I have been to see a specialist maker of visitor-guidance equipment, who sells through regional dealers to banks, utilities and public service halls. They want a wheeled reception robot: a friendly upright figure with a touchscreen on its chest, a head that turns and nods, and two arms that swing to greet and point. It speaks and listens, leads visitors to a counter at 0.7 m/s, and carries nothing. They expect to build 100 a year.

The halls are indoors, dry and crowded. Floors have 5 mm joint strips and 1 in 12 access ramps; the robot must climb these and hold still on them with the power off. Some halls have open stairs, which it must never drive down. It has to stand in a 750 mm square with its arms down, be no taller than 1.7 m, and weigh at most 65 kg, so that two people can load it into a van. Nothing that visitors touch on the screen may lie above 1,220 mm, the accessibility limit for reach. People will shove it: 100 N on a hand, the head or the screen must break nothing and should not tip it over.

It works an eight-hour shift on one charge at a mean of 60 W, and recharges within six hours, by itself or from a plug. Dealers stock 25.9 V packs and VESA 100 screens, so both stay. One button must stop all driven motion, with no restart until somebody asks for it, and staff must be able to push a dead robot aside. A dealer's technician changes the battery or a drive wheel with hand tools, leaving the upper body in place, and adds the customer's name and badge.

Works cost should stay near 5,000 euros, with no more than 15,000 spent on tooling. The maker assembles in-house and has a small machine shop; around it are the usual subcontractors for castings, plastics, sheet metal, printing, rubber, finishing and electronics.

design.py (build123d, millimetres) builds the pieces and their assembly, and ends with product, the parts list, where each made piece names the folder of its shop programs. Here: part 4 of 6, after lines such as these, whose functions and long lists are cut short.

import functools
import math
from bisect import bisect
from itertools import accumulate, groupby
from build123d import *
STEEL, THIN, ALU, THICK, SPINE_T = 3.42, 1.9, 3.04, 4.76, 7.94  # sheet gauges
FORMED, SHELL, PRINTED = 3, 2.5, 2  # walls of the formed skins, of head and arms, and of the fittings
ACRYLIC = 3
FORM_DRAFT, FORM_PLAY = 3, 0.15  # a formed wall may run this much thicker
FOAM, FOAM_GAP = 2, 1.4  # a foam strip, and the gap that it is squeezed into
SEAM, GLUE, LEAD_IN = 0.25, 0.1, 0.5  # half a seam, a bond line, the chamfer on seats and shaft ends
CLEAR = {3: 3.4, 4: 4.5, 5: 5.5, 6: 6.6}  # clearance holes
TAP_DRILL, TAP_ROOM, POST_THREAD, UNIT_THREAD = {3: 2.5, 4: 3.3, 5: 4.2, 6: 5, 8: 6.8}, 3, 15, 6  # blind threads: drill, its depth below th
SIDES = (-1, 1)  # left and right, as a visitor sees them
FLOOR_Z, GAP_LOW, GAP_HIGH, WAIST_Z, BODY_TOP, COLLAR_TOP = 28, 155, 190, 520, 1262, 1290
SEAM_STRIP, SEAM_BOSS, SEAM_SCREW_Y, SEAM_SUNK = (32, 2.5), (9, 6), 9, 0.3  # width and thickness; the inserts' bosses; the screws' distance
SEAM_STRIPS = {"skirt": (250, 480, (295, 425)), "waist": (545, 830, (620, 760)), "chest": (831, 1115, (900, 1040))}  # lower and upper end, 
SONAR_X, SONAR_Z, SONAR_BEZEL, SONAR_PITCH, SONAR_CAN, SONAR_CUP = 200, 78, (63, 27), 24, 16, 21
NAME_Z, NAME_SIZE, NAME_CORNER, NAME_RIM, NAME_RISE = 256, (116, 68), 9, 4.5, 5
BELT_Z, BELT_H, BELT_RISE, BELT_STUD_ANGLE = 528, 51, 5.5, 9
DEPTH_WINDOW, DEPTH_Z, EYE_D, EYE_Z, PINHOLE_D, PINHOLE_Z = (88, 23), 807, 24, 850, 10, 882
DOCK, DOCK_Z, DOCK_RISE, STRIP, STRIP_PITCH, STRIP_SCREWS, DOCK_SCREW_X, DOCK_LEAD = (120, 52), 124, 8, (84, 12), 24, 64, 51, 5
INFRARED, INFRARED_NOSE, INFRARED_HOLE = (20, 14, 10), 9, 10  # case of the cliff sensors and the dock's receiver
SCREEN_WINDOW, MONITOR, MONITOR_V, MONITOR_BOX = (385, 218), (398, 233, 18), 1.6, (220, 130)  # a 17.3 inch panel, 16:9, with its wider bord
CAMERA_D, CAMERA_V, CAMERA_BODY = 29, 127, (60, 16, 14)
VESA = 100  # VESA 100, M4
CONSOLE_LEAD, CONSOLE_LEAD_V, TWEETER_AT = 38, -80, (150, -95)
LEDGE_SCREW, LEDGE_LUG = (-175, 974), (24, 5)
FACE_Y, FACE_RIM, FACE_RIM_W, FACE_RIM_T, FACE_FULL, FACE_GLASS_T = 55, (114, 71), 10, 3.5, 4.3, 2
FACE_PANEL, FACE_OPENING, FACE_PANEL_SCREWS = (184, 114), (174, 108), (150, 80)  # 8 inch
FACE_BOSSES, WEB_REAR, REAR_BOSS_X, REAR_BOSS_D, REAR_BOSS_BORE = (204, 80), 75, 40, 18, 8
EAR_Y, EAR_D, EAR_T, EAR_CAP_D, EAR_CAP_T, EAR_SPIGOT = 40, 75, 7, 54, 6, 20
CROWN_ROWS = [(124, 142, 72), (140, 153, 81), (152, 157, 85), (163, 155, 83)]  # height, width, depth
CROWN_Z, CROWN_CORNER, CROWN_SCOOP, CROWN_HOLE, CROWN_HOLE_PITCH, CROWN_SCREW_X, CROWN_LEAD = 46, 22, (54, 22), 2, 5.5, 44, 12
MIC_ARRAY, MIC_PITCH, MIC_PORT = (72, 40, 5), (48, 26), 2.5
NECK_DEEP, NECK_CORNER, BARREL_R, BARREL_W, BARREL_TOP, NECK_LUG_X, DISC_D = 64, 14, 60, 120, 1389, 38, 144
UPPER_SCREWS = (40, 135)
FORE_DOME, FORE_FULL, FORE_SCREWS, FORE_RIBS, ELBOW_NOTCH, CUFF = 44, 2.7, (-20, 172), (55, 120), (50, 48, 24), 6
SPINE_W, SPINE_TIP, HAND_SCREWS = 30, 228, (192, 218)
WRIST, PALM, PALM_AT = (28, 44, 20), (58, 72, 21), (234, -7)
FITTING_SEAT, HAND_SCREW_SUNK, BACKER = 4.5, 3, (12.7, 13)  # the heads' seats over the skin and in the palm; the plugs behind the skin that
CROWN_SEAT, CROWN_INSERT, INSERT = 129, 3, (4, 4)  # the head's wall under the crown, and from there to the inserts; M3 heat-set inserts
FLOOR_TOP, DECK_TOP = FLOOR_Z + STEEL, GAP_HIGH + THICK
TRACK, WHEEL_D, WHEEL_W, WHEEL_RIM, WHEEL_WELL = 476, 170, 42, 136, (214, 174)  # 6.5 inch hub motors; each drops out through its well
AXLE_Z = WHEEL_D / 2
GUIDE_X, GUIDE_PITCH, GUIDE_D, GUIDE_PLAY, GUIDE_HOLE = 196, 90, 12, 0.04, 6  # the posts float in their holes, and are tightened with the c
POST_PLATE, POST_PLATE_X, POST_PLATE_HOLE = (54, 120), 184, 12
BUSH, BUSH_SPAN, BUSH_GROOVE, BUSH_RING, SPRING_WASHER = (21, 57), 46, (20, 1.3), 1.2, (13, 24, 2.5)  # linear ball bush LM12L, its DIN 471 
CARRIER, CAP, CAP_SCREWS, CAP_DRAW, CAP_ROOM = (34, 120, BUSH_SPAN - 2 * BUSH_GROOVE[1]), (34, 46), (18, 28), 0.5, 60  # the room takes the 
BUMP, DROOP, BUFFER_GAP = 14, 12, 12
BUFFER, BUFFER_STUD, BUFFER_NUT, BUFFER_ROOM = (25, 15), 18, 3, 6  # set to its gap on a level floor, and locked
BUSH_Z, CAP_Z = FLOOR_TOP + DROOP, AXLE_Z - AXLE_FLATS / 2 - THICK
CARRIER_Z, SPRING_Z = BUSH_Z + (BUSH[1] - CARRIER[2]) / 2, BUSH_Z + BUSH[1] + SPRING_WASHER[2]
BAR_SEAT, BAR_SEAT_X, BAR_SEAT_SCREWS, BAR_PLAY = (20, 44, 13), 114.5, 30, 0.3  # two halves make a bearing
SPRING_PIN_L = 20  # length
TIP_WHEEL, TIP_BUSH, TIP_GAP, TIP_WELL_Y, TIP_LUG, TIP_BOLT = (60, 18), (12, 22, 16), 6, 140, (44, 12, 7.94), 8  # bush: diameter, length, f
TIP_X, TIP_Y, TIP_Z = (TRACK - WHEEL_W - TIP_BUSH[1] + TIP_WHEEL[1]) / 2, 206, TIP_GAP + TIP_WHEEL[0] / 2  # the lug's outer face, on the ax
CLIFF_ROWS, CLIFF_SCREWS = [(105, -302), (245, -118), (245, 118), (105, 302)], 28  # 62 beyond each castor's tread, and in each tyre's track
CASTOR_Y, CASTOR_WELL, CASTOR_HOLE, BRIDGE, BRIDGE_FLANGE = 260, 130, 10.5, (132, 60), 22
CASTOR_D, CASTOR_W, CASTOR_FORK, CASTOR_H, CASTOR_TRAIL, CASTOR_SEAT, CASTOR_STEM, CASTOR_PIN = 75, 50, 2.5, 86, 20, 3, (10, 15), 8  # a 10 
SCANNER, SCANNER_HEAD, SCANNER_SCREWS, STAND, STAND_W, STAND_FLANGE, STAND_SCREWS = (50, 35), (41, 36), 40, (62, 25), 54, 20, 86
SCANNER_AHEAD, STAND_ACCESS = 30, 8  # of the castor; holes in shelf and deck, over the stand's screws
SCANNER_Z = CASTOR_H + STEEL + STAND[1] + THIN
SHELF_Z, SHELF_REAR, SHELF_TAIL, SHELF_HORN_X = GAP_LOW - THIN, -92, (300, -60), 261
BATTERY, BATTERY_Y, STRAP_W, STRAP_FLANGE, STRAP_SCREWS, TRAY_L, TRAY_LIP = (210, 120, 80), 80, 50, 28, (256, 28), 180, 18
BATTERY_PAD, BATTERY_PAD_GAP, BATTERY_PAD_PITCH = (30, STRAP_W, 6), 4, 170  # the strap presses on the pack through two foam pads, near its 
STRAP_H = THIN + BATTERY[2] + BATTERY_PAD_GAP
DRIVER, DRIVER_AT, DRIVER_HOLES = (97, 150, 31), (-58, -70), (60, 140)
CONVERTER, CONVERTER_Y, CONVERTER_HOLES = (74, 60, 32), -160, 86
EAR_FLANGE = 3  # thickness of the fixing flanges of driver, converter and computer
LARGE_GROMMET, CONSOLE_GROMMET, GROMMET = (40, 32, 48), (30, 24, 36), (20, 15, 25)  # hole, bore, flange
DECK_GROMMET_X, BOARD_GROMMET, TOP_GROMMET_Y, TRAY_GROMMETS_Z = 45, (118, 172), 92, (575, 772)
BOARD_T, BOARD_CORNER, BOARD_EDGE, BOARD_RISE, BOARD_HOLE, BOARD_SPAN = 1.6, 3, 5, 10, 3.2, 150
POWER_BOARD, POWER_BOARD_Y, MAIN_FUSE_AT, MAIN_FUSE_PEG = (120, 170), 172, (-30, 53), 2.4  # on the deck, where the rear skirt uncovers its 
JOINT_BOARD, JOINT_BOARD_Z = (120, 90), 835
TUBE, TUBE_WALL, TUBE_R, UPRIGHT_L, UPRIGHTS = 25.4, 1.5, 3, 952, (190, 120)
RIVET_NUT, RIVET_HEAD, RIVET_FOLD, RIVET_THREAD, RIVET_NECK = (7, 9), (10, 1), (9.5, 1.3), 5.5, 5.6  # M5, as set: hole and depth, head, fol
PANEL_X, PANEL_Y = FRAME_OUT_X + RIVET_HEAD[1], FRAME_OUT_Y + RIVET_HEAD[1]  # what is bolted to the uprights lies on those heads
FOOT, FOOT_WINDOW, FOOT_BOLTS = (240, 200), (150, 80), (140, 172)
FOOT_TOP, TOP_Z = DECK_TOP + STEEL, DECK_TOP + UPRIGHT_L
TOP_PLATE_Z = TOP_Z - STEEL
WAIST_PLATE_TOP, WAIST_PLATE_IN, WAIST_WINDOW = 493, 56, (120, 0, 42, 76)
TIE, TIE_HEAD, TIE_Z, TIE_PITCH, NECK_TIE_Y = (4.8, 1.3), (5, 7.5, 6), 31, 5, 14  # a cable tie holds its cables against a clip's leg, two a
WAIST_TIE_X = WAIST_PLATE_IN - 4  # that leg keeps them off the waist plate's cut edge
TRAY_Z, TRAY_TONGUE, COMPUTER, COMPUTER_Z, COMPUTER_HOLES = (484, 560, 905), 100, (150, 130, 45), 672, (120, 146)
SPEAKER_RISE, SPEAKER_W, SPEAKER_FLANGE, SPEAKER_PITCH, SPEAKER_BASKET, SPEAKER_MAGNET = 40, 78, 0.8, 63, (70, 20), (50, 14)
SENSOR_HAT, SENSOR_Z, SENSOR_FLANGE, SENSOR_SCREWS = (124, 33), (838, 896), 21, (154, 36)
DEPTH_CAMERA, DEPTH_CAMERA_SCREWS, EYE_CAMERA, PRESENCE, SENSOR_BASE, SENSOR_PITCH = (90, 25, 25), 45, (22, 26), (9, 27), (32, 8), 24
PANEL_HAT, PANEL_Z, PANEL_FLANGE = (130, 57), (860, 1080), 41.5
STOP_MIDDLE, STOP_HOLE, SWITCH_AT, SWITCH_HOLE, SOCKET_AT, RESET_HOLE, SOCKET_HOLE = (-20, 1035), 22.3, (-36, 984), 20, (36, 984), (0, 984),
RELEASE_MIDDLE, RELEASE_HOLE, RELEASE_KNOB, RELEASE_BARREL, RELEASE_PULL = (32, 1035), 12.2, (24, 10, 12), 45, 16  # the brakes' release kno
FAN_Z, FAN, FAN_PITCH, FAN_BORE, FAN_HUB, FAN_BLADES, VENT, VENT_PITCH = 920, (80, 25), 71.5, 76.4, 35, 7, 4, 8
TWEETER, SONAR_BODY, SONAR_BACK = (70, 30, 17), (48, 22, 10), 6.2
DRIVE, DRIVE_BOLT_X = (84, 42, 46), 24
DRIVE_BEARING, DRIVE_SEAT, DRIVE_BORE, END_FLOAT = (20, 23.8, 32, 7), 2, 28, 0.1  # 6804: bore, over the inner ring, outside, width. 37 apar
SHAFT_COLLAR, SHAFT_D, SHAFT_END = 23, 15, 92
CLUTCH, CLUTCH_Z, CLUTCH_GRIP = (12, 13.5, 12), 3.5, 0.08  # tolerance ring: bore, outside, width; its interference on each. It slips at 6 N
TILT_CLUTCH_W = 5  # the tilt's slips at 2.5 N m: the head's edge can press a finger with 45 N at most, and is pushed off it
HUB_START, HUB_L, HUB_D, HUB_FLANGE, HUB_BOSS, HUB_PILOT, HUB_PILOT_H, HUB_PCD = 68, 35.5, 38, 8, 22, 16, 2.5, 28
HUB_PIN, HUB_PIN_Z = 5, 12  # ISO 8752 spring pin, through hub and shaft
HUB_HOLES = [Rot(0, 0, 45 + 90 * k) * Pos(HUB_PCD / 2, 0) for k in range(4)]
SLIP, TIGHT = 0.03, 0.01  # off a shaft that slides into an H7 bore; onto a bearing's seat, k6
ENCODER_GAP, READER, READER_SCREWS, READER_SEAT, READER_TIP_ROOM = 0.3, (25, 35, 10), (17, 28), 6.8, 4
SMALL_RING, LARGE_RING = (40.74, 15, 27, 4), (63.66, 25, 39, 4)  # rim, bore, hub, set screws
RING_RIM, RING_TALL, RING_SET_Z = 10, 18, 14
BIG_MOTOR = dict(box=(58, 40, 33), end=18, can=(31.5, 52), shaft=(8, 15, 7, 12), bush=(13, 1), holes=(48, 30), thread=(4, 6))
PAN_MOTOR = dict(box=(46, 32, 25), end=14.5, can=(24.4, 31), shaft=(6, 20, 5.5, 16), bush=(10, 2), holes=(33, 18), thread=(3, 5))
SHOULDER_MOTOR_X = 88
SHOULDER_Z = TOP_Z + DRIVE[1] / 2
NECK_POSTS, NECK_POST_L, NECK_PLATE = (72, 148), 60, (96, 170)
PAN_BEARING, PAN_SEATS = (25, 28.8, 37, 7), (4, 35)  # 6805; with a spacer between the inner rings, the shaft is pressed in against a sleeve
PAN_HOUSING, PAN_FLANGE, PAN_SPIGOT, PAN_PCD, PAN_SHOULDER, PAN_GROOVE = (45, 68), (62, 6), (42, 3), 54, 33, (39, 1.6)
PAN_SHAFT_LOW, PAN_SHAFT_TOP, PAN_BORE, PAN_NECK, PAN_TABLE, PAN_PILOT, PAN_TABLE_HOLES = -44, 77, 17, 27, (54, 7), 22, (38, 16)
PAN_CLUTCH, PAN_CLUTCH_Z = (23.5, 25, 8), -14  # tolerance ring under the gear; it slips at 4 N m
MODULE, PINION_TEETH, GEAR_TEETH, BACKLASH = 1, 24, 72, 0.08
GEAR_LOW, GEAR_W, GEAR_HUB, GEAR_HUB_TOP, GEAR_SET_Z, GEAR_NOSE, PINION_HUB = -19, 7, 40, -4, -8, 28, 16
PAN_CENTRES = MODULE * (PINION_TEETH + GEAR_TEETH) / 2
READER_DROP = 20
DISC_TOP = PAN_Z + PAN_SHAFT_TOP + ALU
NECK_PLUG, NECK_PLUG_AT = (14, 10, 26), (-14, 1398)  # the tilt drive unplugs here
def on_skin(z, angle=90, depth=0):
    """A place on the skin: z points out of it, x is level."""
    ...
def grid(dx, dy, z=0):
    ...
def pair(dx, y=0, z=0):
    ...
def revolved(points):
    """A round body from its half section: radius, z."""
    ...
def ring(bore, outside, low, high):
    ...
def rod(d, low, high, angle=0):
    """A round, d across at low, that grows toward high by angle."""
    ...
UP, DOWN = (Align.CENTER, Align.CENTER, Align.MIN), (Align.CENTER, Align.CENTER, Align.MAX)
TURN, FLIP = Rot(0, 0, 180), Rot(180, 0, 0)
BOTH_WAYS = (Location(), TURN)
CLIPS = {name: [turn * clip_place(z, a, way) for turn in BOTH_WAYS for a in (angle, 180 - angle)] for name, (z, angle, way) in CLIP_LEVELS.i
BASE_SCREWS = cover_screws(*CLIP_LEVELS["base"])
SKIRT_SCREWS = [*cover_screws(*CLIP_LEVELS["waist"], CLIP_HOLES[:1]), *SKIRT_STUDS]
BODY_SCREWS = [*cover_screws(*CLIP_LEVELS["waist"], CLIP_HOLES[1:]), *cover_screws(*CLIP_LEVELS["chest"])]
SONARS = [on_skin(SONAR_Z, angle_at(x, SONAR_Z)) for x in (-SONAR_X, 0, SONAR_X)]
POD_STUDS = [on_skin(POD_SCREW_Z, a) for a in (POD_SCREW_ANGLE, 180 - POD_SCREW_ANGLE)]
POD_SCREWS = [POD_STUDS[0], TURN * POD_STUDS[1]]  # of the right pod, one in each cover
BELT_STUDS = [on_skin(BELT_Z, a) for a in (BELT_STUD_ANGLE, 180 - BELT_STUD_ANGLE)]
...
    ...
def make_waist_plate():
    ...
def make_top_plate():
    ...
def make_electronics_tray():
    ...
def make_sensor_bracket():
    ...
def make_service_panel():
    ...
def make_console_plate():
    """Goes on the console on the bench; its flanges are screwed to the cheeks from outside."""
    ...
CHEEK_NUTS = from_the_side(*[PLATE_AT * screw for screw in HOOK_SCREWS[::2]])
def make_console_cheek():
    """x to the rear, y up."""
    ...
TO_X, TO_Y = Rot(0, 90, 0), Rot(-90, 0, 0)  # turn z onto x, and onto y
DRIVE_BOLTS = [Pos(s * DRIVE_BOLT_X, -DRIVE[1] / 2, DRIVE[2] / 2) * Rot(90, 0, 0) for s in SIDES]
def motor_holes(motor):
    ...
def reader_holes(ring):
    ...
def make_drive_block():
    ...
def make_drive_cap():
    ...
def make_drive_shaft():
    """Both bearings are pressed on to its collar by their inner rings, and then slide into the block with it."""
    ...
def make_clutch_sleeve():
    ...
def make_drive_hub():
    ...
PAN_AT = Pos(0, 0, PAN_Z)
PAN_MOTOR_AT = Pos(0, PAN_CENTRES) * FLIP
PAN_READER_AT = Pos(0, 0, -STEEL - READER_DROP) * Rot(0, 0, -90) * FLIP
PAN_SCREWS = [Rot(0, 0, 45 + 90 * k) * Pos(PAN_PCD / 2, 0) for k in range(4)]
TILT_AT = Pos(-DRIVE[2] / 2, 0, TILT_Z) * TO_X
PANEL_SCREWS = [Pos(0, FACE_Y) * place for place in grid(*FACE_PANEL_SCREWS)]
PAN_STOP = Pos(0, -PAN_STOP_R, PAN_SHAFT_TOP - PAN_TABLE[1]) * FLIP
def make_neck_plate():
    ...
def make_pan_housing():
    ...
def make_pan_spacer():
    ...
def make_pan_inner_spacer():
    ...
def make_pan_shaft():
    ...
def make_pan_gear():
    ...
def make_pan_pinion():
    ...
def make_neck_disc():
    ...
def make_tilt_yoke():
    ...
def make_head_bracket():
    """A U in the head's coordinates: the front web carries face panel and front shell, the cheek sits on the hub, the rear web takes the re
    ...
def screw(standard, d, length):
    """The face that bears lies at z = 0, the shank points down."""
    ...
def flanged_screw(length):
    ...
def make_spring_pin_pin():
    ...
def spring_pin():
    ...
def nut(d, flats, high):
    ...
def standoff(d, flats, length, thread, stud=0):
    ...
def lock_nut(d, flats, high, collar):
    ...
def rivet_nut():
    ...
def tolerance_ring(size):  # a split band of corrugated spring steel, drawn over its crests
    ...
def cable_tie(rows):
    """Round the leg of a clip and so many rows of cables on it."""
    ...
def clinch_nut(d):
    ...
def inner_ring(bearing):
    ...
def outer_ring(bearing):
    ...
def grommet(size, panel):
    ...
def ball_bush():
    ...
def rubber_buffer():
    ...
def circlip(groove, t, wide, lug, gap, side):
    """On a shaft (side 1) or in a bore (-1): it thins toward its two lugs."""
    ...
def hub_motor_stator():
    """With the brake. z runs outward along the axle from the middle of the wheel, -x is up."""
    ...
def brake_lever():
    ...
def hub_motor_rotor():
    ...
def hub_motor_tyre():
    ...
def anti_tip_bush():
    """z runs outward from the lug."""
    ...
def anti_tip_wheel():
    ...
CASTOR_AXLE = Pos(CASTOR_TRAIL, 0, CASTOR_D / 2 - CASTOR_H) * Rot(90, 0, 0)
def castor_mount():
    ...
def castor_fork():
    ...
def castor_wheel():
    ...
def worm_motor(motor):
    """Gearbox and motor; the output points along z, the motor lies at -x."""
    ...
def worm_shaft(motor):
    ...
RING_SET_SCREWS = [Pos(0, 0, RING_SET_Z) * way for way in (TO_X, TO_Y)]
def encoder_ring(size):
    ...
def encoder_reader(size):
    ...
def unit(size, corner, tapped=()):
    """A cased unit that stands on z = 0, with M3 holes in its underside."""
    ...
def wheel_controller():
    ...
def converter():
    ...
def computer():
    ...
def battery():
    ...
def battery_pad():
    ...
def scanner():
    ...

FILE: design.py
def sonar():
    with BuildPart() as module:
        with Locations((0, 0, -SONAR_BACK)):
            Box(*SONAR_BODY, align=DOWN)
            with Locations(*pair(SONAR_PITCH)):
                Cylinder(SONAR_CAN / 2, SONAR_BACK + 1.5, align=UP)
        with Locations(*pair(SONAR_PITCH, z=1.5)):
            Hole(SONAR_CAN / 2 - 1.5, 0.6)
    return module.part


def infrared_sensor(nose, screws=0):
    """Its nose points down from z = 0; a cliff sensor has a flange for two screws."""
    with BuildPart() as sensor:
        add(unit(INFRARED, 2))
        Cylinder(INFRARED_NOSE / 2, nose, align=DOWN)
        if screws:
            Box(screws + 8, INFRARED[1] - 4, EAR_FLANGE, align=UP)
            with Locations(*pair(screws)):
                Hole(CLEAR[3] / 2, 5)
    return sensor.part


def microphone_array():
    """Its face lies at z = 0, on a foam pad that seals each port to its own hole in the crown."""
    with BuildPart() as array:
        add(unit(MIC_ARRAY, 4))
        with Locations(*grid(*MIC_PITCH)):
            Hole(MIC_PORT / 2, 1)
    return array.part


def depth_camera():
    with BuildPart() as camera:
        add(unit(DEPTH_CAMERA, DEPTH_CAMERA[1] / 2 - 1, pair(DEPTH_CAMERA_SCREWS)))
        with Locations(*[(x, 0, DEPTH_CAMERA[2]) for x in (-32, -17, 5, 32)]):
            Hole(4, 0.5)
    return camera.part


def barrel_sensor(barrel):
    with BuildPart() as sensor:
        add(unit((SENSOR_BASE[0], barrel[0] + 6, SENSOR_BASE[1]), 2, pair(SENSOR_PITCH)))
        with Locations((0, 0, SENSOR_BASE[1])):
            Cylinder(barrel[0] / 2, barrel[1] - SENSOR_BASE[1], align=UP)
    return sensor.part


def monitor():
    """Its glass lies at z = 0; VESA 100 with M4 in the back, centred on the picture."""
    with BuildPart() as screen:
        with BuildSketch():
            with Locations((0, MONITOR_V)):
                RectangleRounded(*MONITOR[:2], 3)
        extrude(amount=-MONITOR[2])
        Box(*MONITOR_BOX, MONITOR_DEEP, align=DOWN)
        with Locations(*grid(VESA, VESA, -MONITOR_DEEP)):
            Hole(4 / 2, 10)
    return screen.part


def loudspeaker():
    (basket, deep), (magnet, magnet_t) = SPEAKER_BASKET, SPEAKER_MAGNET
    with BuildPart() as speaker:
        with BuildSketch():
            RectangleRounded(SPEAKER_W, SPEAKER_W, 10)
            with Locations(*grid(SPEAKER_PITCH, SPEAKER_PITCH)):
                Circle(2, mode=Mode.SUBTRACT)
        extrude(amount=SPEAKER_FLANGE)
        add(revolved([(0, 0), (basket / 2, 0), (magnet / 2 + 3, -deep), (magnet / 2, -deep), (magnet / 2, -deep - magnet_t), (0, -deep - magnet_t)]))
        add(revolved([(0, 1), (basket / 2 - 3, 1), (10, 5 - deep), (0, 8 - deep)]), mode=Mode.SUBTRACT)  # the cone
        with Locations(*pair(6, magnet / 2 + 4, -deep)):  # the two tags
            Box(2.4, 10, 1)
    return speaker.part


def fan_frame():
    wide, deep = FAN
    with BuildPart() as frame:
        with BuildSketch(Plane.XY, Plane.XY.offset(deep - 4)):
            RectangleRounded(wide, wide, 3.5)
        extrude(amount=4)
        Cylinder(wide / 2 - 0.2, deep, align=UP)
        Hole(FAN_BORE / 2, deep)
        Cylinder(FAN_HUB / 2, 3, align=UP)
        for angle in (0, 90):
            Box(wide - 2, 4, 3, rotation=(0, 0, angle), align=UP)
        with Locations(*grid(FAN_PITCH, FAN_PITCH)):
            Hole(4.3 / 2, deep)
    return frame.part


def fan_rotor():
    with BuildPart() as rotor:
        with Locations((0, 0, 3.2)):
            Cylinder(FAN_HUB / 2, FAN[1] - 3.7, align=UP)
        with Locations(*[Rot(0, 0, 360 * k / FAN_BLADES) * Pos(FAN_HUB / 2 - 4, 0, FAN[1] / 2 + 1.5) * Rot(48, 0, 0) for k in range(FAN_BLADES)]):
            Box((FAN_BORE - FAN_HUB) / 2 + 2, 22, 1.2, align=(Align.MIN, Align.CENTER, Align.CENTER))
    return rotor.part


def stop_body():
    return revolved([(0, -13), (11, -13), (11, 0), (14.75, 0), (14.75, 10), (13.75, 11), (9.15, 11), (9.15, 5), (0, 5)])


def stop_head():
    with BuildPart() as head:
        with Locations((0, 0, 20)):
            Cylinder(20, 19, align=UP)
        fillet(head.edges().group_by(Axis.Z)[-1], 9.5)
        with Locations((0, 0, 10)):
            Cylinder(9, 10, align=UP)
    return head.part


def stop_contacts():
    with BuildPart() as contacts:
        with Locations((0, 0, -13)):
            Box(29.5, 29.5, 6, align=DOWN)
            Box(20, 38, 34, align=DOWN)
    return contacts.part


def rocker_switch():
    with BuildPart() as switch:
        add(revolved([(0, -14), (9.85, -14), (9.85, 0), (11.5, 0), (11.5, 1), (10.5, 2), (0, 2)]))
        with Locations((0, 0, -THIN)):  # the sprung wings
            Box(SWITCH_HOLE + 1, 5, 6, align=DOWN)
        Sphere(8.5, mode=Mode.SUBTRACT)
        with Locations(*[(0, s * 3.5, -14) for s in SIDES]):
            Box(4.8, 0.8, 8, align=DOWN)
    return switch.part


def rocker():
    with BuildPart() as key:
        Sphere(8.3)
        split(bisect_by=Plane(Rot(10, 0, 0) * Pos(0, 0, 3)), keep=Keep.BOTTOM)
    return key.part


def push_button():
    with BuildPart() as button:
        add(revolved([(0, -18), (8, -18), (8, 0), (9, 0), (9, 1), (8, 2), (6.1, 2), (6.1, -4), (0, -4)]))
        with Locations(*pair(7, z=-18)):
            Box(0.6, 2.8, 6, align=DOWN)
    return button.part


def charge_socket():
    with BuildPart() as socket:
        add(revolved([(0, -7.5), (8, -7.5), (8, -2.5), (9.5, -2.5), (9.5, 0), (8, 0), (8, 11.5), (6.6, 11.5), (6.6, 1), (0, 1)]))
        with Locations((0, 0, -12)):
            with PolarLocations(3.8, 3, 90):  # pilot, plus and minus
                Cylinder(1, 21.5, align=UP)
    return socket.part


def release_body():
    return revolved([(0, -RELEASE_BARREL), (5.5, -RELEASE_BARREL), (5.5, -12), (6, -12), (6, 0), (9, 0), (9, 2), (3.05, 2), (3.05, 10 - RELEASE_BARREL), (0, 10 - RELEASE_BARREL)])


def release_knob():
    d, room, high = RELEASE_KNOB
    with BuildPart() as knob:
        with Locations((0, 0, room)):
            Cylinder(d / 2, high, align=UP)
        fillet(knob.edges().filter_by(GeomType.CIRCLE), 3)
        add(rod(6, 10 - RELEASE_BARREL, room))
    return knob.part


# ================================================================ places of the copies
def on(base, places, z=0, way=Location()):
    """Places of a pattern, lifted by z and turned by way, on a base."""
    return [base * place * Pos(0, 0, z) * way for place in places]


def both(*places):
    """The places given, and those turned to the other side."""
    return [way * place for way in BOTH_WAYS for place in places]


def level(z):
    return Pos(0, 0, z)


TIE_POSTS = [*both(Plane((WAIST_TIE_X, 0, WAIST_PLATE_TOP - STEEL), (-1, 0, 0), (0, 0, -1)).location), Plane((0, NECK_TIE_Y, TOP_PLATE_Z), (0, -1, 0), (0, 0, -1)).location]  # clips that hold cables
CARRIERS = pair(2 * GUIDE_X, z=CARRIER_Z)[::-1]  # right, left
TIP_AXLES = both(*[Plane((TIP_X, s * TIP_Y, TIP_Z), (0, 1, 0), (1, 0, 0)).location for s in SIDES])
WHEELS = both(Pos(TRACK / 2, 0, AXLE_Z) * TO_X)
BUSHES = [way * Pos(GUIDE_X, s * GUIDE_PITCH / 2, BUSH_Z) for way in BOTH_WAYS for s in SIDES]
BUSH_RINGS = [bush * level(CARRIER_Z - BUSH_Z + z) * Rot(0, 0, 90) for bush in BUSHES for z in (-BUSH_RING, CARRIER[2])]
SPRINGS, BUFFERS = on(Location(), BUSHES, SPRING_Z - BUSH_Z), both(Pos(GUIDE_X, 0, BUFFER_Z))
ALL_SONARS = both(*SONARS)
SWIVELS = on(level(CASTOR_H), CASTORS, way=Rot(0, 0, 90))
CASTOR_WHEELS = [swivel * CASTOR_AXLE for swivel in SWIVELS]
STAND_AT = level(CASTOR_H + STEEL) * CASTORS[0]
SCANNER_AT = Pos(0, -CASTOR_Y - SCANNER_AHEAD, SCANNER_Z)
POWER_AT, JOINT_BOARD_AT = POWER_ON_DECK * level(DECK_TOP + BOARD_RISE), JOINT_AT * level(BOARD_RISE)
SENSOR_AT, FACE_OF_PANEL = TRAY_AT * level(ALU + SENSOR_HAT[1] + ALU), PANEL_AT * level(PANEL_HAT[1] + THIN)
SPEAKER_AT, FAN_AT, STOP_AT = TRAY_AT * Pos(0, BELT_Z, ALU + SPEAKER_RISE), FACE_OF_PANEL * Pos(0, FAN_Z, -THIN) * FLIP, FACE_OF_PANEL * Pos(STOP_MIDDLE)
ROCKER_AT, CHARGE_AT, RESET_AT = FACE_OF_PANEL * Pos(SWITCH_AT), FACE_OF_PANEL * Pos(*SOCKET_AT, -THIN), FACE_OF_PANEL * Pos(RESET_HOLE)
RELEASE_AT, DEPTH_AT, FLOOR_CAMERA_AT = FACE_OF_PANEL * Pos(RELEASE_MIDDLE), TRAY_AT * level(ALU) * DEPTH_SEAT, PLATE_AT * FLOOR_CAMERA_SEAT
CHEEKS = [Plane.YZ.offset(x).location for x in (-PANEL_X - ALU, PANEL_X)]
FRAME_BOLTS = [*on(TRAY_AT, TRAY_BOLTS, ALU), *on(PANEL_AT, PANEL_BOLTS, THIN), *CHEEK_BOLTS]
FRAME_NUTS = [bolt * level(-RIVET_HEAD[1] - (THIN if k // 4 == 1 else ALU)) for k, bolt in enumerate(FRAME_BOLTS)]
DRIVES = [*both(Plane((SHOULDER_MOTOR_X, 0, SHOULDER_Z), (0, 1, 0), (1, 0, 0)).location), TILT_AT]  # right shoulder, left shoulder, head tilt
BEARING_SEATS = [level(z) for z in (DRIVE_SEAT, DRIVE[2] - DRIVE_BEARING[3])]
RING_AT, READER_AT = level(HUB_START - RING_TALL), level(DRIVE[2] + STEEL)
PINION_TURN = Rot(0, 0, 180 / PINION_TEETH)  # a gap faces the gear's tooth
PINION_AT = PAN_AT * Pos(0, PAN_CENTRES, GEAR_LOW) * PINION_TURN
COVER_SCREWS = on(Location(), [*both(*BASE_SCREWS), *both(*SKIRT_SCREWS), *both(*BODY_SCREWS)], GLUE / 4)
CAP_AT, DOCK_EYE_AT = both(SHOULDER_AT * SHOULDER_FACE), TURN * DOCK_AT * level(-FORMED - 2 * GLUE) * FLIP
DOCK_REAR, SEAM_SCREWS = TURN * DOCK_AT, on(TURN, [*SKIRT_SEAM_SCREWS, *BODY_SEAM_SCREWS])
PLUGGED = {"Base front": POD_STUDS, "Base rear": on(TURN, [*POD_STUDS, *DOCK_STUDS]), "Body front": BELT_STUDS, "Body rear": on(TURN, BELT_STUDS)}
PLUGS = [(shell, stud * level(-FORMED - 1.5 * GLUE)) for shell, studs in PLUGGED.items() for stud in studs]
PLUGS += [("Head front", place) for place in on(HEAD_AT, FACE_SCREWS, WEB_FRONT + BACKER[1])]
FACE_AT, BLOCK_FOOT = HEAD_AT * Pos(0, FACE_Y), CONSOLE * level(FORMED - CONSOLE_DEEP)
WINDOWS = {z: on_skin(z, depth=ACRYLIC + 0.3) for z in (DEPTH_Z, EYE_Z, PINHOLE_Z)}
ARMS = [FORE_AT[1], FORE_AT[-1]]  # right, left
ARM_SCREWS = [half * FLIP * Pos(x, 0, SPINE_T / 2 + SHELL) for upper, fore in zip(both(UPPER_AT), ARMS) for half, xs in ((upper, UPPER_SCREWS), (fore, FORE_SCREWS)) for x in xs]


def drives(*places):
    return [drive * place for drive in DRIVES for place in places or [Location()]]


# each screw: its standard, diameter and length, and the places of its heads. Those of chassis, frame and drives go in with medium threadlocker
SCREWS = {
    "Guide post screw": ("ISO7380", 5, 16, on(level(FLOOR_Z), GUIDES, way=FLIP)),
    "Deck post screw": ("ISO10642", 4, 16, on(level(FLOOR_Z), POSTS, way=FLIP)),
    "Axle cap screw": ("ISO4762", 5, 16, [screw for carrier in CARRIERS for screw in on(carrier, grid(*CAP_SCREWS), CAP_Z - CARRIER_Z, FLIP)]),
    "Bar seat screw": ("ISO4762", 5, 30, on(level(FLOOR_TOP), BAR_SCREWS, 2 * BAR_SEAT[2])),
    "Anti-tip bolt": ("ISO4762", TIP_BOLT, 30, on(Location(), TIP_AXLES, TIP_BUSH[1])),
    "Chassis screw": ("ISO4762", 3, 6, [*on(level(FLOOR_TOP), STRAP_HOLES, THIN), *on(level(FLOOR_TOP), [*DRIVER_SCREWS, *CLIFF_HOLES], EAR_FLANGE), *on(STAND_AT, pair(STAND_SCREWS), THIN)]),
    "Scanner screw": ("ISO4762", 3, 6, on(SCANNER_AT, grid(SCANNER_SCREWS, SCANNER_SCREWS), -THIN, FLIP)),
    "Board screw": ("ISO4762", 3, 6, [*on(POWER_AT, board_holes(POWER_BOARD), BOARD_T), *on(JOINT_BOARD_AT, board_holes(JOINT_BOARD), BOARD_T)]),
    "Deck screw": ("ISO4762", 4, 16, on(level(DECK_TOP), POSTS)),
    "Suspension screw": ("ISO4762", 5, 16, on(level(DECK_TOP), GUIDES)),
    "Buffer post screw": ("ISO4762", 6, 16, pair(2 * GUIDE_X, z=DECK_TOP)),
    "Deck fitting screw": ("ISO4762", 4, 8, [*on(level(DECK_TOP), CONVERTER_SCREWS, EAR_FLANGE), *on(level(DECK_TOP), DECK_BRACKET_HOLES, STEEL)]),
    "Foot bolt": ("ISO4762", 6, 16, grid(*FOOT_BOLTS, FOOT_TOP)),
    "Frame bolt": ("ISO4762", 5, 16, FRAME_BOLTS),
    "Tray screw": ("ISO4762", 4, 10, [*on(COMPUTER_AT, grid(*COMPUTER_HOLES), EAR_FLANGE), *on(TRAY_AT, SENSOR_HAT_SCREWS, 2 * ALU)]),
    "Sensor screw": ("ISO4762", 3, 8, on(TRAY_AT * level(ALU), SENSOR_HOLES, way=FLIP)),
    "Speaker screw": ("ISO4762", 3, 8, on(SPEAKER_AT, grid(SPEAKER_PITCH, SPEAKER_PITCH), SPEAKER_FLANGE + PRINTED)),
    "Fan screw": ("TAPPING", 4.8, 9.5, on(FACE_OF_PANEL, FAN_SCREWS)),
    "Drive motor screw": ("ISO10642", 4, 55, drives(*on(READER_AT, motor_holes(BIG_MOTOR)))),
    "Reader screw": ("ISO4762", 3, 12, [*drives(*on(READER_AT, reader_holes(SMALL_RING), READER_SEAT)), *on(PAN_AT * PAN_READER_AT, reader_holes(LARGE_RING), READER_SEAT)]),
    "Ring set screw": ("ISO4026", 4, 6, drives(*on(RING_AT, RING_SET_SCREWS, (SHAFT_D - SLIP) / 2 + 6))),
    "Drive bolt": ("ISO4762", 6, 16, [drive * bolt * level(plate) for drive, plate in zip(DRIVES, (STEEL, STEEL, THICK)) for bolt in DRIVE_BOLTS]),
    "Arm hub screw": ("ISO4762", 4, 16, drives(*on(level(HUB_START + HUB_L), HUB_HOLES, SPINE_T))[:8]),
    "Head hub screw": ("ISO4762", 4, 12, on(TILT_AT * level(HUB_START + HUB_L), HUB_HOLES, THICK)),
    "Neck post screw": ("ISO4762", 6, 12, [*on(level(TOP_PLATE_Z), grid(*NECK_POSTS), way=FLIP), *on(PAN_AT, grid(*NECK_POSTS))]),
    "Pan motor screw": ("ISO4762", 3, 8, on(PAN_AT * PAN_MOTOR_AT, motor_holes(PAN_MOTOR), STEEL)),
    "Pan housing screw": ("ISO4762", 3, 10, on(PAN_AT, PAN_SCREWS, PAN_FLANGE[1])),
    "Pan stop screw": ("ISO4762", 5, 6, [PAN_AT * PAN_STOP]),
    "Pinion set screw": ("ISO4026", 4, 5, [PINION_AT * Pos(PAN_MOTOR["shaft"][2] - PAN_MOTOR["shaft"][0] / 2 + 5, 0, GEAR_SET_Z - GEAR_LOW) * TO_X]),
    "Pan ring set screw": ("ISO4026", 4, 6, on(PAN_AT * PAN_READER_AT, RING_SET_SCREWS, (PAN_BEARING[0] - SLIP) / 2 + 6)),
    "Yoke screw": ("ISO4762", 4, 14, grid(*PAN_TABLE_HOLES, DISC_TOP + THICK)),
    "Sleeve screw": ("ISO4762", 3, 8, pair(2 * NECK_LUG_X, z=DISC_TOP + 4)),
    "Face panel screw": ("ISO4762", 3, 10, on(HEAD_AT, PANEL_SCREWS, WEB_FRONT - THICK, FLIP)),
    "Face screw": ("TAPPING", 3.5, 16, on(HEAD_AT, FACE_SCREWS, WEB_FRONT - THICK, FLIP)),
    "Head screw": ("ISO4762", 4, 8, on(TURN * HEAD_AT, REAR_SCREWS, WEB_REAR + SHELL)),
    "Crown screw": ("ISO10642", 3, 8, on(HEAD_AT, CROWN_SCREWS)),
    "Cover screw": ("ISO7380-2", 4, 10, COVER_SCREWS),
    "Seam screw": ("ISO10642", 3, 8, on(Location(), SEAM_SCREWS, -SEAM_SUNK)),
    "Pod screw": ("TAPPING", 3.5, 19, on(Location(), both(*POD_SCREWS), FITTING_SEAT)),
    "Dock screw": ("TAPPING", 3.5, 19, on(TURN, DOCK_STUDS, FITTING_SEAT)),
    "Strip screw": ("ISO10642", 3, 8, on(DOCK_REAR, grid(STRIP_SCREWS, STRIP_PITCH), DOCK_RISE + ALU)),
    "Belt screw": ("TAPPING", 3.5, 19, on(Location(), both(*BELT_STUDS), FITTING_SEAT)),
    "Console screw": ("TAPPING", 3.5, 13, on(PLATE_AT, BLOCKS, way=FLIP)),
    "Monitor screw": ("ISO4762", 4, 12, on(PLATE_AT, grid(VESA, VESA), -ALU, FLIP)),
    "Floor camera screw": ("ISO4762", 3, 8, on(PLATE_AT, FLOOR_CAMERA_HOLES, way=FLIP)),
    "Hook screw": ("ISO4762", 4, 10, on(PLATE_AT, HOOK_SCREWS)),
    "Ledge screw": ("ISO4762", 3, 10, on(Location(), LEDGE_SCREWS, LEDGE_LUG[1])),
    "Hand screw": ("ISO4762", 3, 12, [arm * FLIP * Pos(x, 0, PALM[2] / 2 - HAND_SCREW_SUNK) for arm in ARMS for x in HAND_SCREWS]),
    "Arm screw": ("TAPPING", 3.5, 19, ARM_SCREWS),
    "Shoulder screw": ("ISO4762", 4, 10, both(*on(SHOULDER_AT, SHOULDER_SCREWS, SPINE_OUT + SHELL))),
}


if __name__ == "__main__":
    def put(piece, *places):
        return [place * piece for place in places or [Location()]]

    def screws(name):
        return put(screw(*SCREWS[name][:3]), *SCREWS[name][3])

    assembly = Compound(children=[
        *put(make_floor_plate(), level(FLOOR_Z)),  # Floor plate
        *put(make_castor_bridge(), *on(level(FLOOR_TOP), CASTORS)),  # Castor bridge
        *put(make_cover_clip(), *[clip for clips in CLIPS.values() for clip in clips], *TIE_POSTS),  # Cover clip
        *put(make_battery_tray(), Pos(0, BATTERY_Y, FLOOR_TOP)),  # Battery tray
        *put(castor_mount(), *SWIVELS),  # Castor stem
        *put(castor_fork(), *SWIVELS),  # Castor fork
        *put(castor_wheel(), *CASTOR_WHEELS),  # Castor wheel
        *put(lock_nut(10, 16, 8.4, 3), *on(level(CASTOR_H + STEEL), CASTORS)),  # Castor nut
        *put(make_post_plate(), *both(Pos(POST_PLATE_X, 0, FLOOR_Z - THICK))),  # Post plate
        *put(make_anti_tip_lug(), *on(Location(), TIP_AXLES, -TIP_LUG[2])),  # Anti-tip lug
        *put(anti_tip_bush(), *TIP_AXLES),  # Anti-tip bush
        *put(anti_tip_wheel(), *TIP_AXLES),  # Anti-tip wheel
        *screws("Anti-tip bolt"),  # Anti-tip bolt
        *put(make_guide_post(), *on(Location(), BUSHES, -DROOP)),  # Guide post
        *screws("Guide post screw"),  # Guide post screw
        *put(make_deck_post(), *on(level(FLOOR_TOP), POSTS)),  # Deck post
        *screws("Deck post screw"),  # Deck post screw
        *put(make_wheel_carrier(), *CARRIERS),  # Wheel carrier
        *put(ball_bush(), *BUSHES),  # Guide bush
        *put(circlip(BUSH_GROOVE[0], BUSH_RING, 2.7, 4.1, 4, 1), *BUSH_RINGS),  # Bush circlip

        *put(make_anti_roll_bar(), BAR_AT),  # Anti-roll bar
        *put(make_spring_pin_pin(), *on(BAR_AT, BAR_PINS, SPRING_PIN_L / 2)),  # Bar pin
        *put(make_bar_seat(), *[seat for way in (Location(), FLIP) for seat in on(level(FLOOR_TOP), BAR_SEATS, BAR_SEAT[2], way)]),  # Bar seat
        *screws("Bar seat screw"),  # Bar seat screw
        *put(hub_motor_stator(), *WHEELS),  # Hub motor stator
        *put(hub_motor_rotor(), *WHEELS),  # Hub motor rotor
        *put(hub_motor_tyre(), *WHEELS),  # Tyre
        *put(brake_lever(), *WHEELS),  # Brake lever
        *put(make_axle_cap(), *both(Pos(GUIDE_X, 0, CAP_Z))),  # Axle cap
        *screws("Axle cap screw"),  # Axle cap screw
        *put(ring(*SPRING_WASHER[:2], 0, SPRING_WASHER[2]), *on(Location(), BUSHES, BUSH[1])),  # Spring washer
        *put(make_wheel_spring(), *SPRINGS),  # Wheel spring
        *put(battery(), Pos(0, BATTERY_Y, FLOOR_TOP + THIN)),  # Battery
        *put(make_battery_strap(), Pos(0, BATTERY_Y, FLOOR_TOP)),  # Battery strap
        *put(battery_pad(), *pair(BATTERY_PAD_PITCH, BATTERY_Y, FLOOR_TOP + STRAP_H)),  # Battery pad
        *put(wheel_controller(), Pos(*DRIVER_AT, FLOOR_TOP)),  # Wheel controller
        *put(infrared_sensor(STEEL - LEAD_IN, CLIFF_SCREWS), *on(level(FLOOR_TOP), CLIFFS)),  # Cliff sensor
        *put(make_scanner_stand(), STAND_AT),  # Scanner stand
        *put(scanner(), SCANNER_AT),  # Laser scanner
        *screws("Scanner screw"),  # Scanner screw
        *screws("Chassis screw"),  # Chassis screw
        *put(standoff(3, 5.5, BOARD_RISE, 6, 6), *on(level(DECK_TOP), POWER_STANDOFFS), *on(JOINT_AT, board_holes(JOINT_BOARD))),  # Board standoff
        *put(make_power_board(), POWER_AT),  # Power board
        *put(make_joint_board(), JOINT_BOARD_AT),  # Joint board
        *screws("Board screw"),  # Board screw
        *put(make_scanner_shelf(), level(SHELF_Z)),  # Scanner shelf
        *put(make_scanner_wall(), level(GAP_LOW)),  # Scanner wall
        *put(make_deck(), level(GAP_HIGH)),  # Deck
        *put(clinch_nut(6), *on(level(GAP_HIGH), grid(*FOOT_BOLTS), way=FLIP)),  # Deck nut
        *put(grommet(LARGE_GROMMET, THICK), *on(level(DECK_TOP), DECK_GROMMETS)),  # Deck grommet
        *put(make_buffer_post(), *on(Location(), BUFFERS, BUFFER_ROOM)),  # Buffer post
        *put(rubber_buffer(), *BUFFERS),  # Buffer
        *put(nut(6, 10, BUFFER_NUT), *on(Location(), BUFFERS, BUFFER_ROOM - BUFFER_NUT)),  # Buffer nut
        *screws("Buffer post screw"),  # Buffer post screw
        *screws("Deck screw"),  # Deck screw
        *screws("Suspension screw"),  # Suspension screw
        *put(converter(), Pos(0, CONVERTER_Y, DECK_TOP) * TURN),  # Converter
        *put(make_skirt_bracket(), *SKIRT_BRACKETS),  # Skirt bracket
        *screws("Deck fitting screw"),  # Deck fitting screw
        *put(make_foot_plate(), level(DECK_TOP)),  # Foot plate
        *put(make_upright(), *grid(*UPRIGHTS, DECK_TOP)),  # Upright
        *put(make_waist_plate(), *both(level(WAIST_PLATE_TOP - STEEL))),  # Waist plate
        *put(make_top_plate(), level(TOP_PLATE_Z)),  # Top plate
        *screws("Foot bolt"),  # Foot bolt
        *put(grommet(GROMMET, STEEL), *on(level(TOP_Z), TOP_GROMMETS), *[TRAY_AT * Pos(0, z, ALU) for z in TRAY_GROMMETS_Z]),  # Grommet
        *put(make_electronics_tray(), TRAY_AT),  # Electronics tray
        *put(clinch_nut(4), *on(TRAY_AT, COMPUTER_SCREWS, ALU), *on(TRAY_AT, SENSOR_HAT_SCREWS, way=FLIP)),  # Tray nut
        *put(computer(), COMPUTER_AT),  # Computer
        *put(make_sensor_bracket(), TRAY_AT * level(ALU)),  # Sensor bracket
        *put(depth_camera(), DEPTH_AT),  # Depth camera
        *put(barrel_sensor(EYE_CAMERA), SENSOR_AT * Pos(0, EYE_Z)),  # Belly camera
        *put(barrel_sensor(PRESENCE), SENSOR_AT * Pos(0, PINHOLE_Z)),  # Presence sensor
        *screws("Sensor screw"),  # Sensor screw
        *screws("Tray screw"),  # Tray screw
        *put(standoff(3, 5.5, SPEAKER_RISE, 6, 6), *on(TRAY_AT, SPEAKER_SCREWS, ALU)),  # Speaker standoff
        *put(loudspeaker(), SPEAKER_AT),  # Loudspeaker
        *put(make_speaker_baffle()),  # Speaker baffle
        *put(baffle_seal()),  # Baffle seal
        *screws("Speaker screw"),  # Speaker screw
        *put(make_service_panel(), PANEL_AT),  # Service panel
        *put(stop_body(), STOP_AT),  # Stop button body
        *put(stop_head(), STOP_AT),  # Stop button head
        *put(ring(22, 29, -THIN - 6, -THIN), STOP_AT),  # Stop button nut
        *put(stop_contacts(), STOP_AT),  # Stop button contacts
        *put(rocker_switch(), ROCKER_AT),  # Power switch
        *put(rocker(), ROCKER_AT),  # Power switch rocker
        *put(charge_socket(), CHARGE_AT),  # Charge socket
        *put(nut(16, 18, 2), CHARGE_AT * level(THIN)),  # Charge socket nut
        *put(push_button(), RESET_AT),  # Reset button body
        *put(rod(12, -2, 2), RESET_AT),  # Reset button cap
        *put(nut(16, 19, 3), RESET_AT * level(-THIN) * FLIP),  # Reset button nut
        *put(release_body(), RELEASE_AT),  # Release knob body
        *put(release_knob(), RELEASE_AT),  # Release knob
        *put(nut(12, 15, 3), RELEASE_AT * level(-THIN) * FLIP),  # Release knob nut
        *put(fan_frame(), FAN_AT),  # Fan frame
        *put(fan_rotor(), FAN_AT),  # Fan rotor
        *screws("Fan screw"),  # Fan screw
        *put(make_console_cheek(), *CHEEKS),  # Console cheek
        *put(clinch_nut(4), *on(CHEEKS[0], CHEEK_NUTS, ALU), *on(CHEEKS[1], CHEEK_NUTS, way=FLIP)),  # Cheek nut
        *put(make_console_plate(), PLATE_AT),  # Console plate
        *put(grommet(CONSOLE_GROMMET, ALU), PLATE_AT * Pos(0, CONSOLE_LEAD_V)),  # Console grommet
        *screws("Frame bolt"),  # Frame bolt
        *put(rivet_nut(), *FRAME_NUTS),  # Rivet nut
        *put(cable_tie(4), *TIE_POSTS[:2]),  # Waist tie
        *put(cable_tie(2), TIE_POSTS[2]),  # Neck tie
        *put(make_drive_block(), *drives()),  # Drive block
        *put(outer_ring(DRIVE_BEARING), *drives(*BEARING_SEATS)),  # Drive bearing outer ring
        *put(inner_ring(DRIVE_BEARING), *drives(*BEARING_SEATS)),  # Drive bearing inner ring
        *put(make_drive_shaft(), *drives()),  # Drive shaft
        *put(worm_motor(BIG_MOTOR), *drives()),  # Drive motor
        *put(worm_shaft(BIG_MOTOR), *drives(Rot(0, 0, 90))),  # Drive motor shaft
        *put(make_clutch_sleeve(), *drives(level(CLUTCH_Z))),  # Clutch sleeve
        *put(tolerance_ring(CLUTCH), *drives(level(CLUTCH_Z))[:2]),  # Clutch ring
        *put(tolerance_ring((*CLUTCH[:2], TILT_CLUTCH_W)), TILT_AT * level(CLUTCH_Z + CLUTCH[2] - TILT_CLUTCH_W)),  # Tilt clutch ring
        *put(make_drive_cap(), *drives(level(DRIVE[2]))),  # Drive cap
        *screws("Drive motor screw"),  # Drive motor screw
        *put(encoder_ring(SMALL_RING), *drives(RING_AT)),  # Encoder ring
        *put(encoder_reader(SMALL_RING), *drives(READER_AT)),  # Encoder reader
        *screws("Reader screw"),  # Reader screw
        *screws("Ring set screw"),  # Ring set screw
        *put(make_drive_hub(), *drives(level(HUB_START))),  # Drive hub
        *put(spring_pin(), *drives(level(HUB_START + HUB_PIN_Z) * TO_Y)),  # Hub pin
        *screws("Drive bolt"),  # Drive bolt
        *screws("Arm hub screw"),  # Arm hub screw
        *screws("Head hub screw"),  # Head hub screw
        *put(standoff(6, 10, NECK_POST_L, 14), *grid(*NECK_POSTS, TOP_Z)),  # Neck post
        *screws("Neck post screw"),  # Neck post screw
        *put(make_neck_plate(), PAN_AT * level(-STEEL)),  # Neck plate
        *put(worm_motor(PAN_MOTOR), PAN_AT * PAN_MOTOR_AT),  # Pan motor
        *put(worm_shaft(PAN_MOTOR), PAN_AT * Pos(0, PAN_CENTRES) * PINION_TURN * FLIP),  # Pan motor shaft
        *screws("Pan motor screw"),  # Pan motor screw
        *put(make_pan_housing(), PAN_AT),  # Pan housing
        *screws("Pan housing screw"),  # Pan housing screw
        *put(outer_ring(PAN_BEARING), *[PAN_AT * level(z) for z in PAN_SEATS]),  # Pan bearing outer ring
        *put(inner_ring(PAN_BEARING), *[PAN_AT * level(z) for z in PAN_SEATS]),  # Pan bearing inner ring
        *put(make_pan_spacer(), PAN_AT * level(PAN_SEATS[0] + PAN_BEARING[3])),  # Pan spacer
        *put(make_pan_inner_spacer(), PAN_AT * level(PAN_SEATS[0] + PAN_BEARING[3])),  # Pan inner spacer
        *put(circlip(PAN_GROOVE[0], 1.5, 3.6, 5.3, 7, -1), PAN_AT * level(PAN_SEATS[1] + PAN_BEARING[3])),  # Bore circlip
        *put(make_pan_shaft(), PAN_AT),  # Pan shaft
        *put(make_pan_gear(), PAN_AT * level(GEAR_LOW)),  # Pan gear
        *put(tolerance_ring(PAN_CLUTCH), PAN_AT * level(PAN_CLUTCH_Z)),  # Pan clutch ring
        *screws("Pan stop screw"),  # Pan stop screw
        *put(make_pan_pinion(), PINION_AT),  # Pan pinion
        *screws("Pinion set screw"),  # Pinion set screw
        *put(standoff(3, 5.5, READER_DROP, 6, 6), *on(PAN_AT * PAN_READER_AT, reader_holes(LARGE_RING), -READER_DROP)),  # Reader standoff
        *put(encoder_ring(LARGE_RING), PAN_AT * PAN_READER_AT),  # Pan encoder ring
        *put(encoder_reader(LARGE_RING), PAN_AT * PAN_READER_AT),  # Pan encoder reader
        *screws("Pan ring set screw"),  # Pan ring set screw
        *put(make_neck_disc(), level(DISC_TOP - ALU)),  # Neck disc
        *put(make_tilt_yoke(), level(DISC_TOP)),  # Tilt yoke
        *screws("Yoke screw"),  # Yoke screw
        *put(make_neck_sleeve(), level(DISC_TOP)),  # Neck sleeve
        *screws("Sleeve screw"),  # Sleeve screw
        *put(unit(NECK_PLUG, 1), Pos(NECK_PLUG_AT[0], (DRIVE[1] + NECK_PLUG[1]) / 2 + GLUE, NECK_PLUG_AT[1] - NECK_PLUG[2] / 2)),  # Neck connector
        *put(make_head_bracket(), HEAD_AT),  # Head bracket
        *put(unit((*FACE_PANEL, FACE_Z - SHELL - WEB_FRONT - GLUE), 2, grid(*FACE_PANEL_SCREWS)), FACE_AT * level(WEB_FRONT)),  # Face panel
        *screws("Face panel screw"),  # Face panel screw
        *put(make_head_front(), HEAD_AT),  # Head front
        *put(make_chin_well(), HEAD_AT),  # Chin well
        *put(make_face_window(), FACE_AT * level(FACE_Z + GLUE)),  # Face window
        *put(make_face_rim(), FACE_AT * level(FACE_Z + GLUE)),  # Face rim
        *put(make_crown(), HEAD_AT),  # Crown
        *put(microphone_array(), HEAD_AT * Pos(0, CROWN_ROWS[-1][0] - PRINTED - 1 - GLUE, CROWN_Z) * Rot(90, 0, 0)),  # Microphone array
        *put(ring(3, INSERT[0], -INSERT[1], 0), *on(HEAD_AT, CROWN_SCREWS, -CROWN_INSERT), *on(DOCK_REAR, grid(STRIP_SCREWS, STRIP_PITCH), DOCK_RISE), *on(Location(), SEAM_SCREWS, -FORMED - FORM_PLAY - GLUE)),  # Insert
        *screws("Crown screw"),  # Crown screw
        *screws("Face screw"),  # Face screw
        *put(make_left_ear(), EARS[0]),  # Left ear
        *put(make_right_ear(), EARS[1]),  # Right ear
        *put(make_ear_cap(), *on(Location(), EARS, EAR_T - 1)),  # Ear cap
        *put(make_microphone_boom(), BOOM_AT),  # Microphone boom
        *put(make_microphone_tip(), BOOM_END),  # Microphone tip
        *put(make_head_rear(), TURN * HEAD_AT),  # Head rear
        *put(make_nape_well(), TURN * HEAD_AT),  # Nape well
        *put(make_head_bosses(), TURN * HEAD_AT),  # Head bosses
        *screws("Head screw"),  # Head screw
        *put(make_base_front()),  # Base front
        *put(make_base_rear(), TURN),  # Base rear
        *put(make_screw_plug(), *[place for _, place in PLUGS]),  # Screw plug
        *put(make_middle_sonar_bezel(), *both(SONARS[1])),  # Middle sonar bezel
        *put(make_corner_sonar_bezel(), *both(SONARS[0] * TURN, SONARS[2])),  # Corner sonar bezel
        *put(sonar(), *ALL_SONARS),  # Sonar
        *put(infrared_sensor(FORMED + DOCK_RISE), DOCK_EYE_AT),  # Dock receiver
        *put(make_dock_block(), DOCK_REAR),  # Dock block
        *put(make_contact_strip(), *on(DOCK_REAR, STRIPS, DOCK_RISE)),  # Contact strip
        *screws("Strip screw"),  # Strip screw
        *screws("Dock screw"),  # Dock screw
        *put(make_wheel_pod(), *BOTH_WAYS),  # Wheel pod
        *put(make_pod_trim(), *BOTH_WAYS),  # Pod trim
        *screws("Pod screw"),  # Pod screw
        *put(make_skirt_front()),  # Skirt front
        *put(make_skirt_rear(), TURN),  # Skirt rear
        *put(make_name_frame(), on_skin(NAME_Z)),  # Name frame
        *put(make_name_plate(), on_skin(NAME_Z, depth=ACRYLIC + LEAD_IN - NAME_RISE - GLUE)),  # Name plate
        *put(make_body_front()),  # Body front
        *put(make_body_rear(), TURN),  # Body rear
        *put(make_right_skirt_strip()),  # Right skirt strip
        *put(make_left_skirt_strip()),  # Left skirt strip
        *put(make_right_waist_strip()),  # Right waist strip
        *put(make_left_waist_strip()),  # Left waist strip
        *put(make_right_chest_strip()),  # Right chest strip
        *put(make_left_chest_strip()),  # Left chest strip
        *screws("Seam screw"),  # Seam screw
        *put(make_depth_window(), WINDOWS[DEPTH_Z]),  # Depth window
        *put(make_eye_window(), WINDOWS[EYE_Z]),  # Eye window
        *put(make_pinhole_window(), WINDOWS[PINHOLE_Z]),  # Pinhole window
        *put(flanged_screw(SCREWS["Cover screw"][2]), *COVER_SCREWS),  # Cover screw
        *put(make_left_socket_half(), *BOTH_WAYS),  # Left socket half
        *put(make_right_socket_half(), *BOTH_WAYS),  # Right socket half
        *put(make_belt_front()),  # Belt front
        *put(make_belt_rear(), TURN),  # Belt rear
        *put(make_buckle_grille()),  # Buckle grille
        *put(make_buckle_ring()),  # Buckle ring
        *put(make_buckle_centre()),  # Buckle centre
        *screws("Belt screw"),  # Belt screw
        *put(make_collar_front()),  # Collar front
        *put(make_collar_rear(), TURN),  # Collar rear
        *put(make_bow_tie()),  # Bow tie
        *put(make_upper_collar_button()),  # Upper collar button
        *put(make_lower_collar_button()),  # Lower collar button
        *put(make_console_bezel(), BEZEL_AT),  # Console bezel
        *put(make_bezel_block(), *on(BLOCK_FOOT, BLOCKS[:2])),  # Bezel block
        *put(make_chin_block(), *on(BLOCK_FOOT, BLOCKS[2:])),  # Chin block
        *put(make_camera_window(), CONSOLE * Pos(0, CAMERA_V, -ACRYLIC)),  # Camera window
        *put(unit(CAMERA_BODY, 2), CONSOLE * Pos(0, CAMERA_V, -FORMED - GLUE - CAMERA_BODY[2])),  # Face camera
        *put(screen_gasket(), CONSOLE * level(-FORMED)),  # Screen gasket
        *put(monitor(), CONSOLE * level(-FORMED - FOAM_GAP)),  # Touch monitor
        *put(make_console_back(), BACK_AT),  # Console back
        *put(unit(TWEETER, 4), *on(BLOCK_FOOT, pair(2 * TWEETER_AT[0], TWEETER_AT[1]), GLUE)),  # Console speaker
        *screws("Console screw"),  # Console screw
        *screws("Monitor screw"),  # Monitor screw
        *put(depth_camera(), FLOOR_CAMERA_AT),  # Floor camera
        *screws("Floor camera screw"),  # Floor camera screw
        *screws("Hook screw"),  # Hook screw
        *put(make_ledge()),  # Ledge
        *screws("Ledge screw"),  # Ledge screw
        *put(make_right_arm_spine()),  # Right arm spine
        *put(make_left_arm_spine()),  # Left arm spine
        *put(make_right_hand(), ARMS[0] * FLIP),  # Right hand
        *put(make_left_hand(), ARMS[1] * FLIP),  # Left hand
        *screws("Hand screw"),  # Hand screw
        *put(make_upper_arm_outer(), *both(UPPER_AT)),  # Upper arm outer
        *put(make_upper_arm_inner(), *both(UPPER_AT * FLIP)),  # Upper arm inner
        *put(make_right_forearm_outer(), ARMS[0]),  # Right forearm outer
        *put(make_left_forearm_outer(), ARMS[1]),  # Left forearm outer
        *put(make_right_forearm_inner(), ARMS[0] * FLIP),  # Right forearm inner
        *put(make_left_forearm_inner(), ARMS[1] * FLIP),  # Left forearm inner
        *screws("Arm screw"),  # Arm screw
        *put(make_forearm_trim(), *ARMS),  # Forearm trim
        *put(make_elbow_button(), ARMS[1] * FLIP),  # Elbow button
        *put(make_shoulder_cover(), *both(SHOULDER_AT)),  # Shoulder cover
        *screws("Shoulder screw"),  # Shoulder screw
        *put(make_shoulder_cap(), *CAP_AT),  # Shoulder cap
    ])

    # ============================================================ the list of pieces
    WHITE, GREEN, BLACK, GREY = "white paint", "#3d6b56 paint", "black paint", "dark grey paint"
    SEAM_STRIP_NAMES = [f"{side} {strip} strip" for strip in SEAM_STRIPS for side in ("Right", "Left")]
    MADE = {
        ("mild steel S235", GREY): ["Floor plate", "Castor bridge", "Cover clip", "Battery tray", "Post plate", "Anti-tip lug", "Foot plate", "Upright", "Waist plate", "Top plate"],
        ("mild steel S235", "zinc steel"): ["Axle cap", "Battery strap", "Scanner stand", "Skirt bracket", "Drive cap", "Neck plate"],
        ("structural steel S355", "zinc steel"): ["Tilt yoke"],
        ("aluminium 5052-H32", WHITE): ["Scanner shelf", "Scanner wall", "Deck", "Neck disc", "Service panel", "Console cheek", "Console plate"],
        ("aluminium 5052-H32", "aluminium"): ["Electronics tray", "Sensor bracket", "Head bracket", "Right arm spine", "Left arm spine"],
        ("aluminium 6061-T6", "aluminium"): ["Wheel carrier", "Deck post", "Buffer post", "Drive block", "Pan housing", "Pan spacer", "Pan inner spacer"],
        ("hardened shaft steel", "steel"): ["Guide post"],  # ground to h6; the bushes keep it greased
        ("steel C45", "blackened steel"): ["Drive hub", "Pan shaft", "Pan gear", "Pan pinion"],
        ("steel C45", "zinc steel"): ["Anti-roll bar"],  # bright bar; its ends and seats are greased
        ("alloy steel 42CrMo4", "blackened steel"): ["Drive shaft", "Clutch sleeve"],  # from bar that is sold quenched and tempered
        ("spring steel", "zinc steel"): ["Wheel spring"],
        ("brass C260", "nickel"): ["Contact strip"],
        ("stainless steel 304", BLACK): ["Microphone boom"],
        ("FR4", "green plastic"): ["Power board", "Joint board"],
        ("ABS", "white plastic"): ["Base front", "Base rear", "Skirt front", "Skirt rear", "Body front", "Body rear", "Console bezel", "Console back", "Head front", "Head rear", "Screw plug"],
        ("acrylic", "#2a2a2e plastic"): ["Depth window", "Eye window", "Pinhole window", "Camera window"],  # smoked: they pass light and near infrared, and look dark over the unlit inside
        ("acrylic", "white plastic"): ["Name plate"],
        ("acrylic", "clear"): ["Face window"],
        ("PA12", WHITE): ["Wheel pod", "Buckle grille", "Left socket half", "Right socket half", "Neck sleeve", "Left ear", "Right ear", "Shoulder cover",
                          "Upper arm outer", "Upper arm inner", "Right forearm outer", "Left forearm outer", "Right forearm inner", "Left forearm inner"],
        ("PA12", GREEN): ["Pod trim", "Name frame", "Belt front", "Belt rear", "Buckle ring", "Buckle centre", "Collar front", "Collar rear", "Ledge", "Ear cap", "Shoulder cap", "Forearm trim", "Right hand", "Left hand"],
        ("PA12", "#333336 paint"): ["Middle sonar bezel", "Corner sonar bezel", "Dock block", "Bow tie", "Upper collar button", "Lower collar button", "Face rim", "Crown", "Microphone tip", "Elbow button"],
        ("PA12", "white plastic"): ["Bezel block", "Chin block", "Speaker baffle", "Chin well", "Nape well", "Head bosses", "Bar seat", *SEAM_STRIP_NAMES],
    }

    def thread(d, start, end, male=False, pitch=None):
        return {"male": male, "d": d, "pitch": pitch or {3: 0.5, 4: 0.7, 5: 0.8, 6: 1, 8: 1.25, 10: 1.5}[d], "from": list(start.position), "to": list((start * level(end)).position)}

    def bought(name, material, finish, grams, *threads, **more):
        return {"bought": name, "material": material, "finish": finish, "grams": grams, **({"threads": list(threads)} if threads else {}), **more}

    def hex_standoff(length, grams):
        return bought(f"brass standoff M3 x {length}, male-female", "brass", "brass", grams, thread(3, level(0), -6, True), thread(3, level(length), -6))

    def tapped_under(places):
        return [thread(3, place, UNIT_THREAD) for place in places]

    CASTOR, ANTI_TIP = "swivel castor with a polyurethane roller of 75 x 50, stem M10, 80 kg", "anti-tip wheel 60 x 18, polyurethane tread, with bush 8 x 22, 60 kg"
    HUB_MOTOR = "brushless hub motor 6.5 inch, 24 V 150 W, 5 N m, with encoder and spring-applied brake 24 V 8 W, 3 N m, with release lever and its switch"
    RELEASE = "spring-return pull knob with two Bowden cables, bush M12 x 1, travel 16"
    WORM, SMALL_WORM = "worm gear motor type 5840, 24 V 0.6 A, 10 rpm, 3.5 N m", "worm gear motor type 4632, 24 V 0.15 A, 30 rpm, 0.5 N m"
    ENCODER, LARGE_ENCODER = "magnetic encoder ring and reader 41, bore 15, absolute 18 bit", "magnetic encoder ring and reader 64, bore 25, absolute 18 bit"
    STOP, SWITCH = "emergency stop button 22 mm, 40 mm head, twist release, 2 NC", "snap-in rocker switch 20 mm, on-off, 10 A"
    SOCKET, RESET, AXIAL_FAN = "panel socket GX16, 3 pins, 7 A", "panel push button 16 mm, momentary, 1 NO, 36 V 2 A", "axial fan 80 x 80 x 25, 5 V 1.2 W, 55 m3/h"
    BOUGHT = {
        **{name: {"bought": f"{standard} {'M' * (standard != 'TAPPING')}{d}x{length}"} for name, (standard, d, length, _) in SCREWS.items()},
        "Cover screw": bought("flanged button head screw ISO 7380-2 M4 x 10", "steel", "zinc steel", 1.5, thread(4, level(0), -10, True)),

        "Anti-tip bolt": bought("socket head screw ISO 4762 M8 x 30 with a nylon locking patch, DIN 267-28", "steel", "blackened steel", 17, thread(TIP_BOLT, level(0), -30, True)),  # it clamps the wheel's bush
        "Castor nut": {"bought": "ISO7040 M10"}, "Buffer nut": {"bought": "ISO4035 M6"}, "Spring washer": {"bought": "ISO7089 M12"},
        "Deck nut": {"bought": "CLINCH M6"}, "Tray nut": {"bought": "CLINCH M4"}, "Cheek nut": {"bought": "CLINCH M4"}, "Insert": {"bought": "INSERT M3x4"},
        **{f"{joint} bearing {which} ring": {"bought": f"BEARING {number}"} for joint, number in (("Drive", 6804), ("Pan", 6805)) for which in ("inner", "outer")},
        "Bush circlip": bought("shaft circlip DIN 471 21 x 1.2, groove 20 x 1.3", "spring steel", "blackened spring steel", 1.4, flexible=True),
        "Bar pin": bought("slotted spring pin ISO 8752 3 x 20, heavy duty, 6.32 kN", "spring steel", "oiled spring steel", 0.662, flexible=True),
        "Hub pin": bought("slotted spring pin ISO 8752 5 x 22, heavy duty, 17.54 kN", "spring steel", "oiled spring steel", 2),
        "Bore circlip": bought("bore circlip DIN 472 37 x 1.5, groove 39 x 1.6", "spring steel", "blackened spring steel", 3.6, flexible=True),
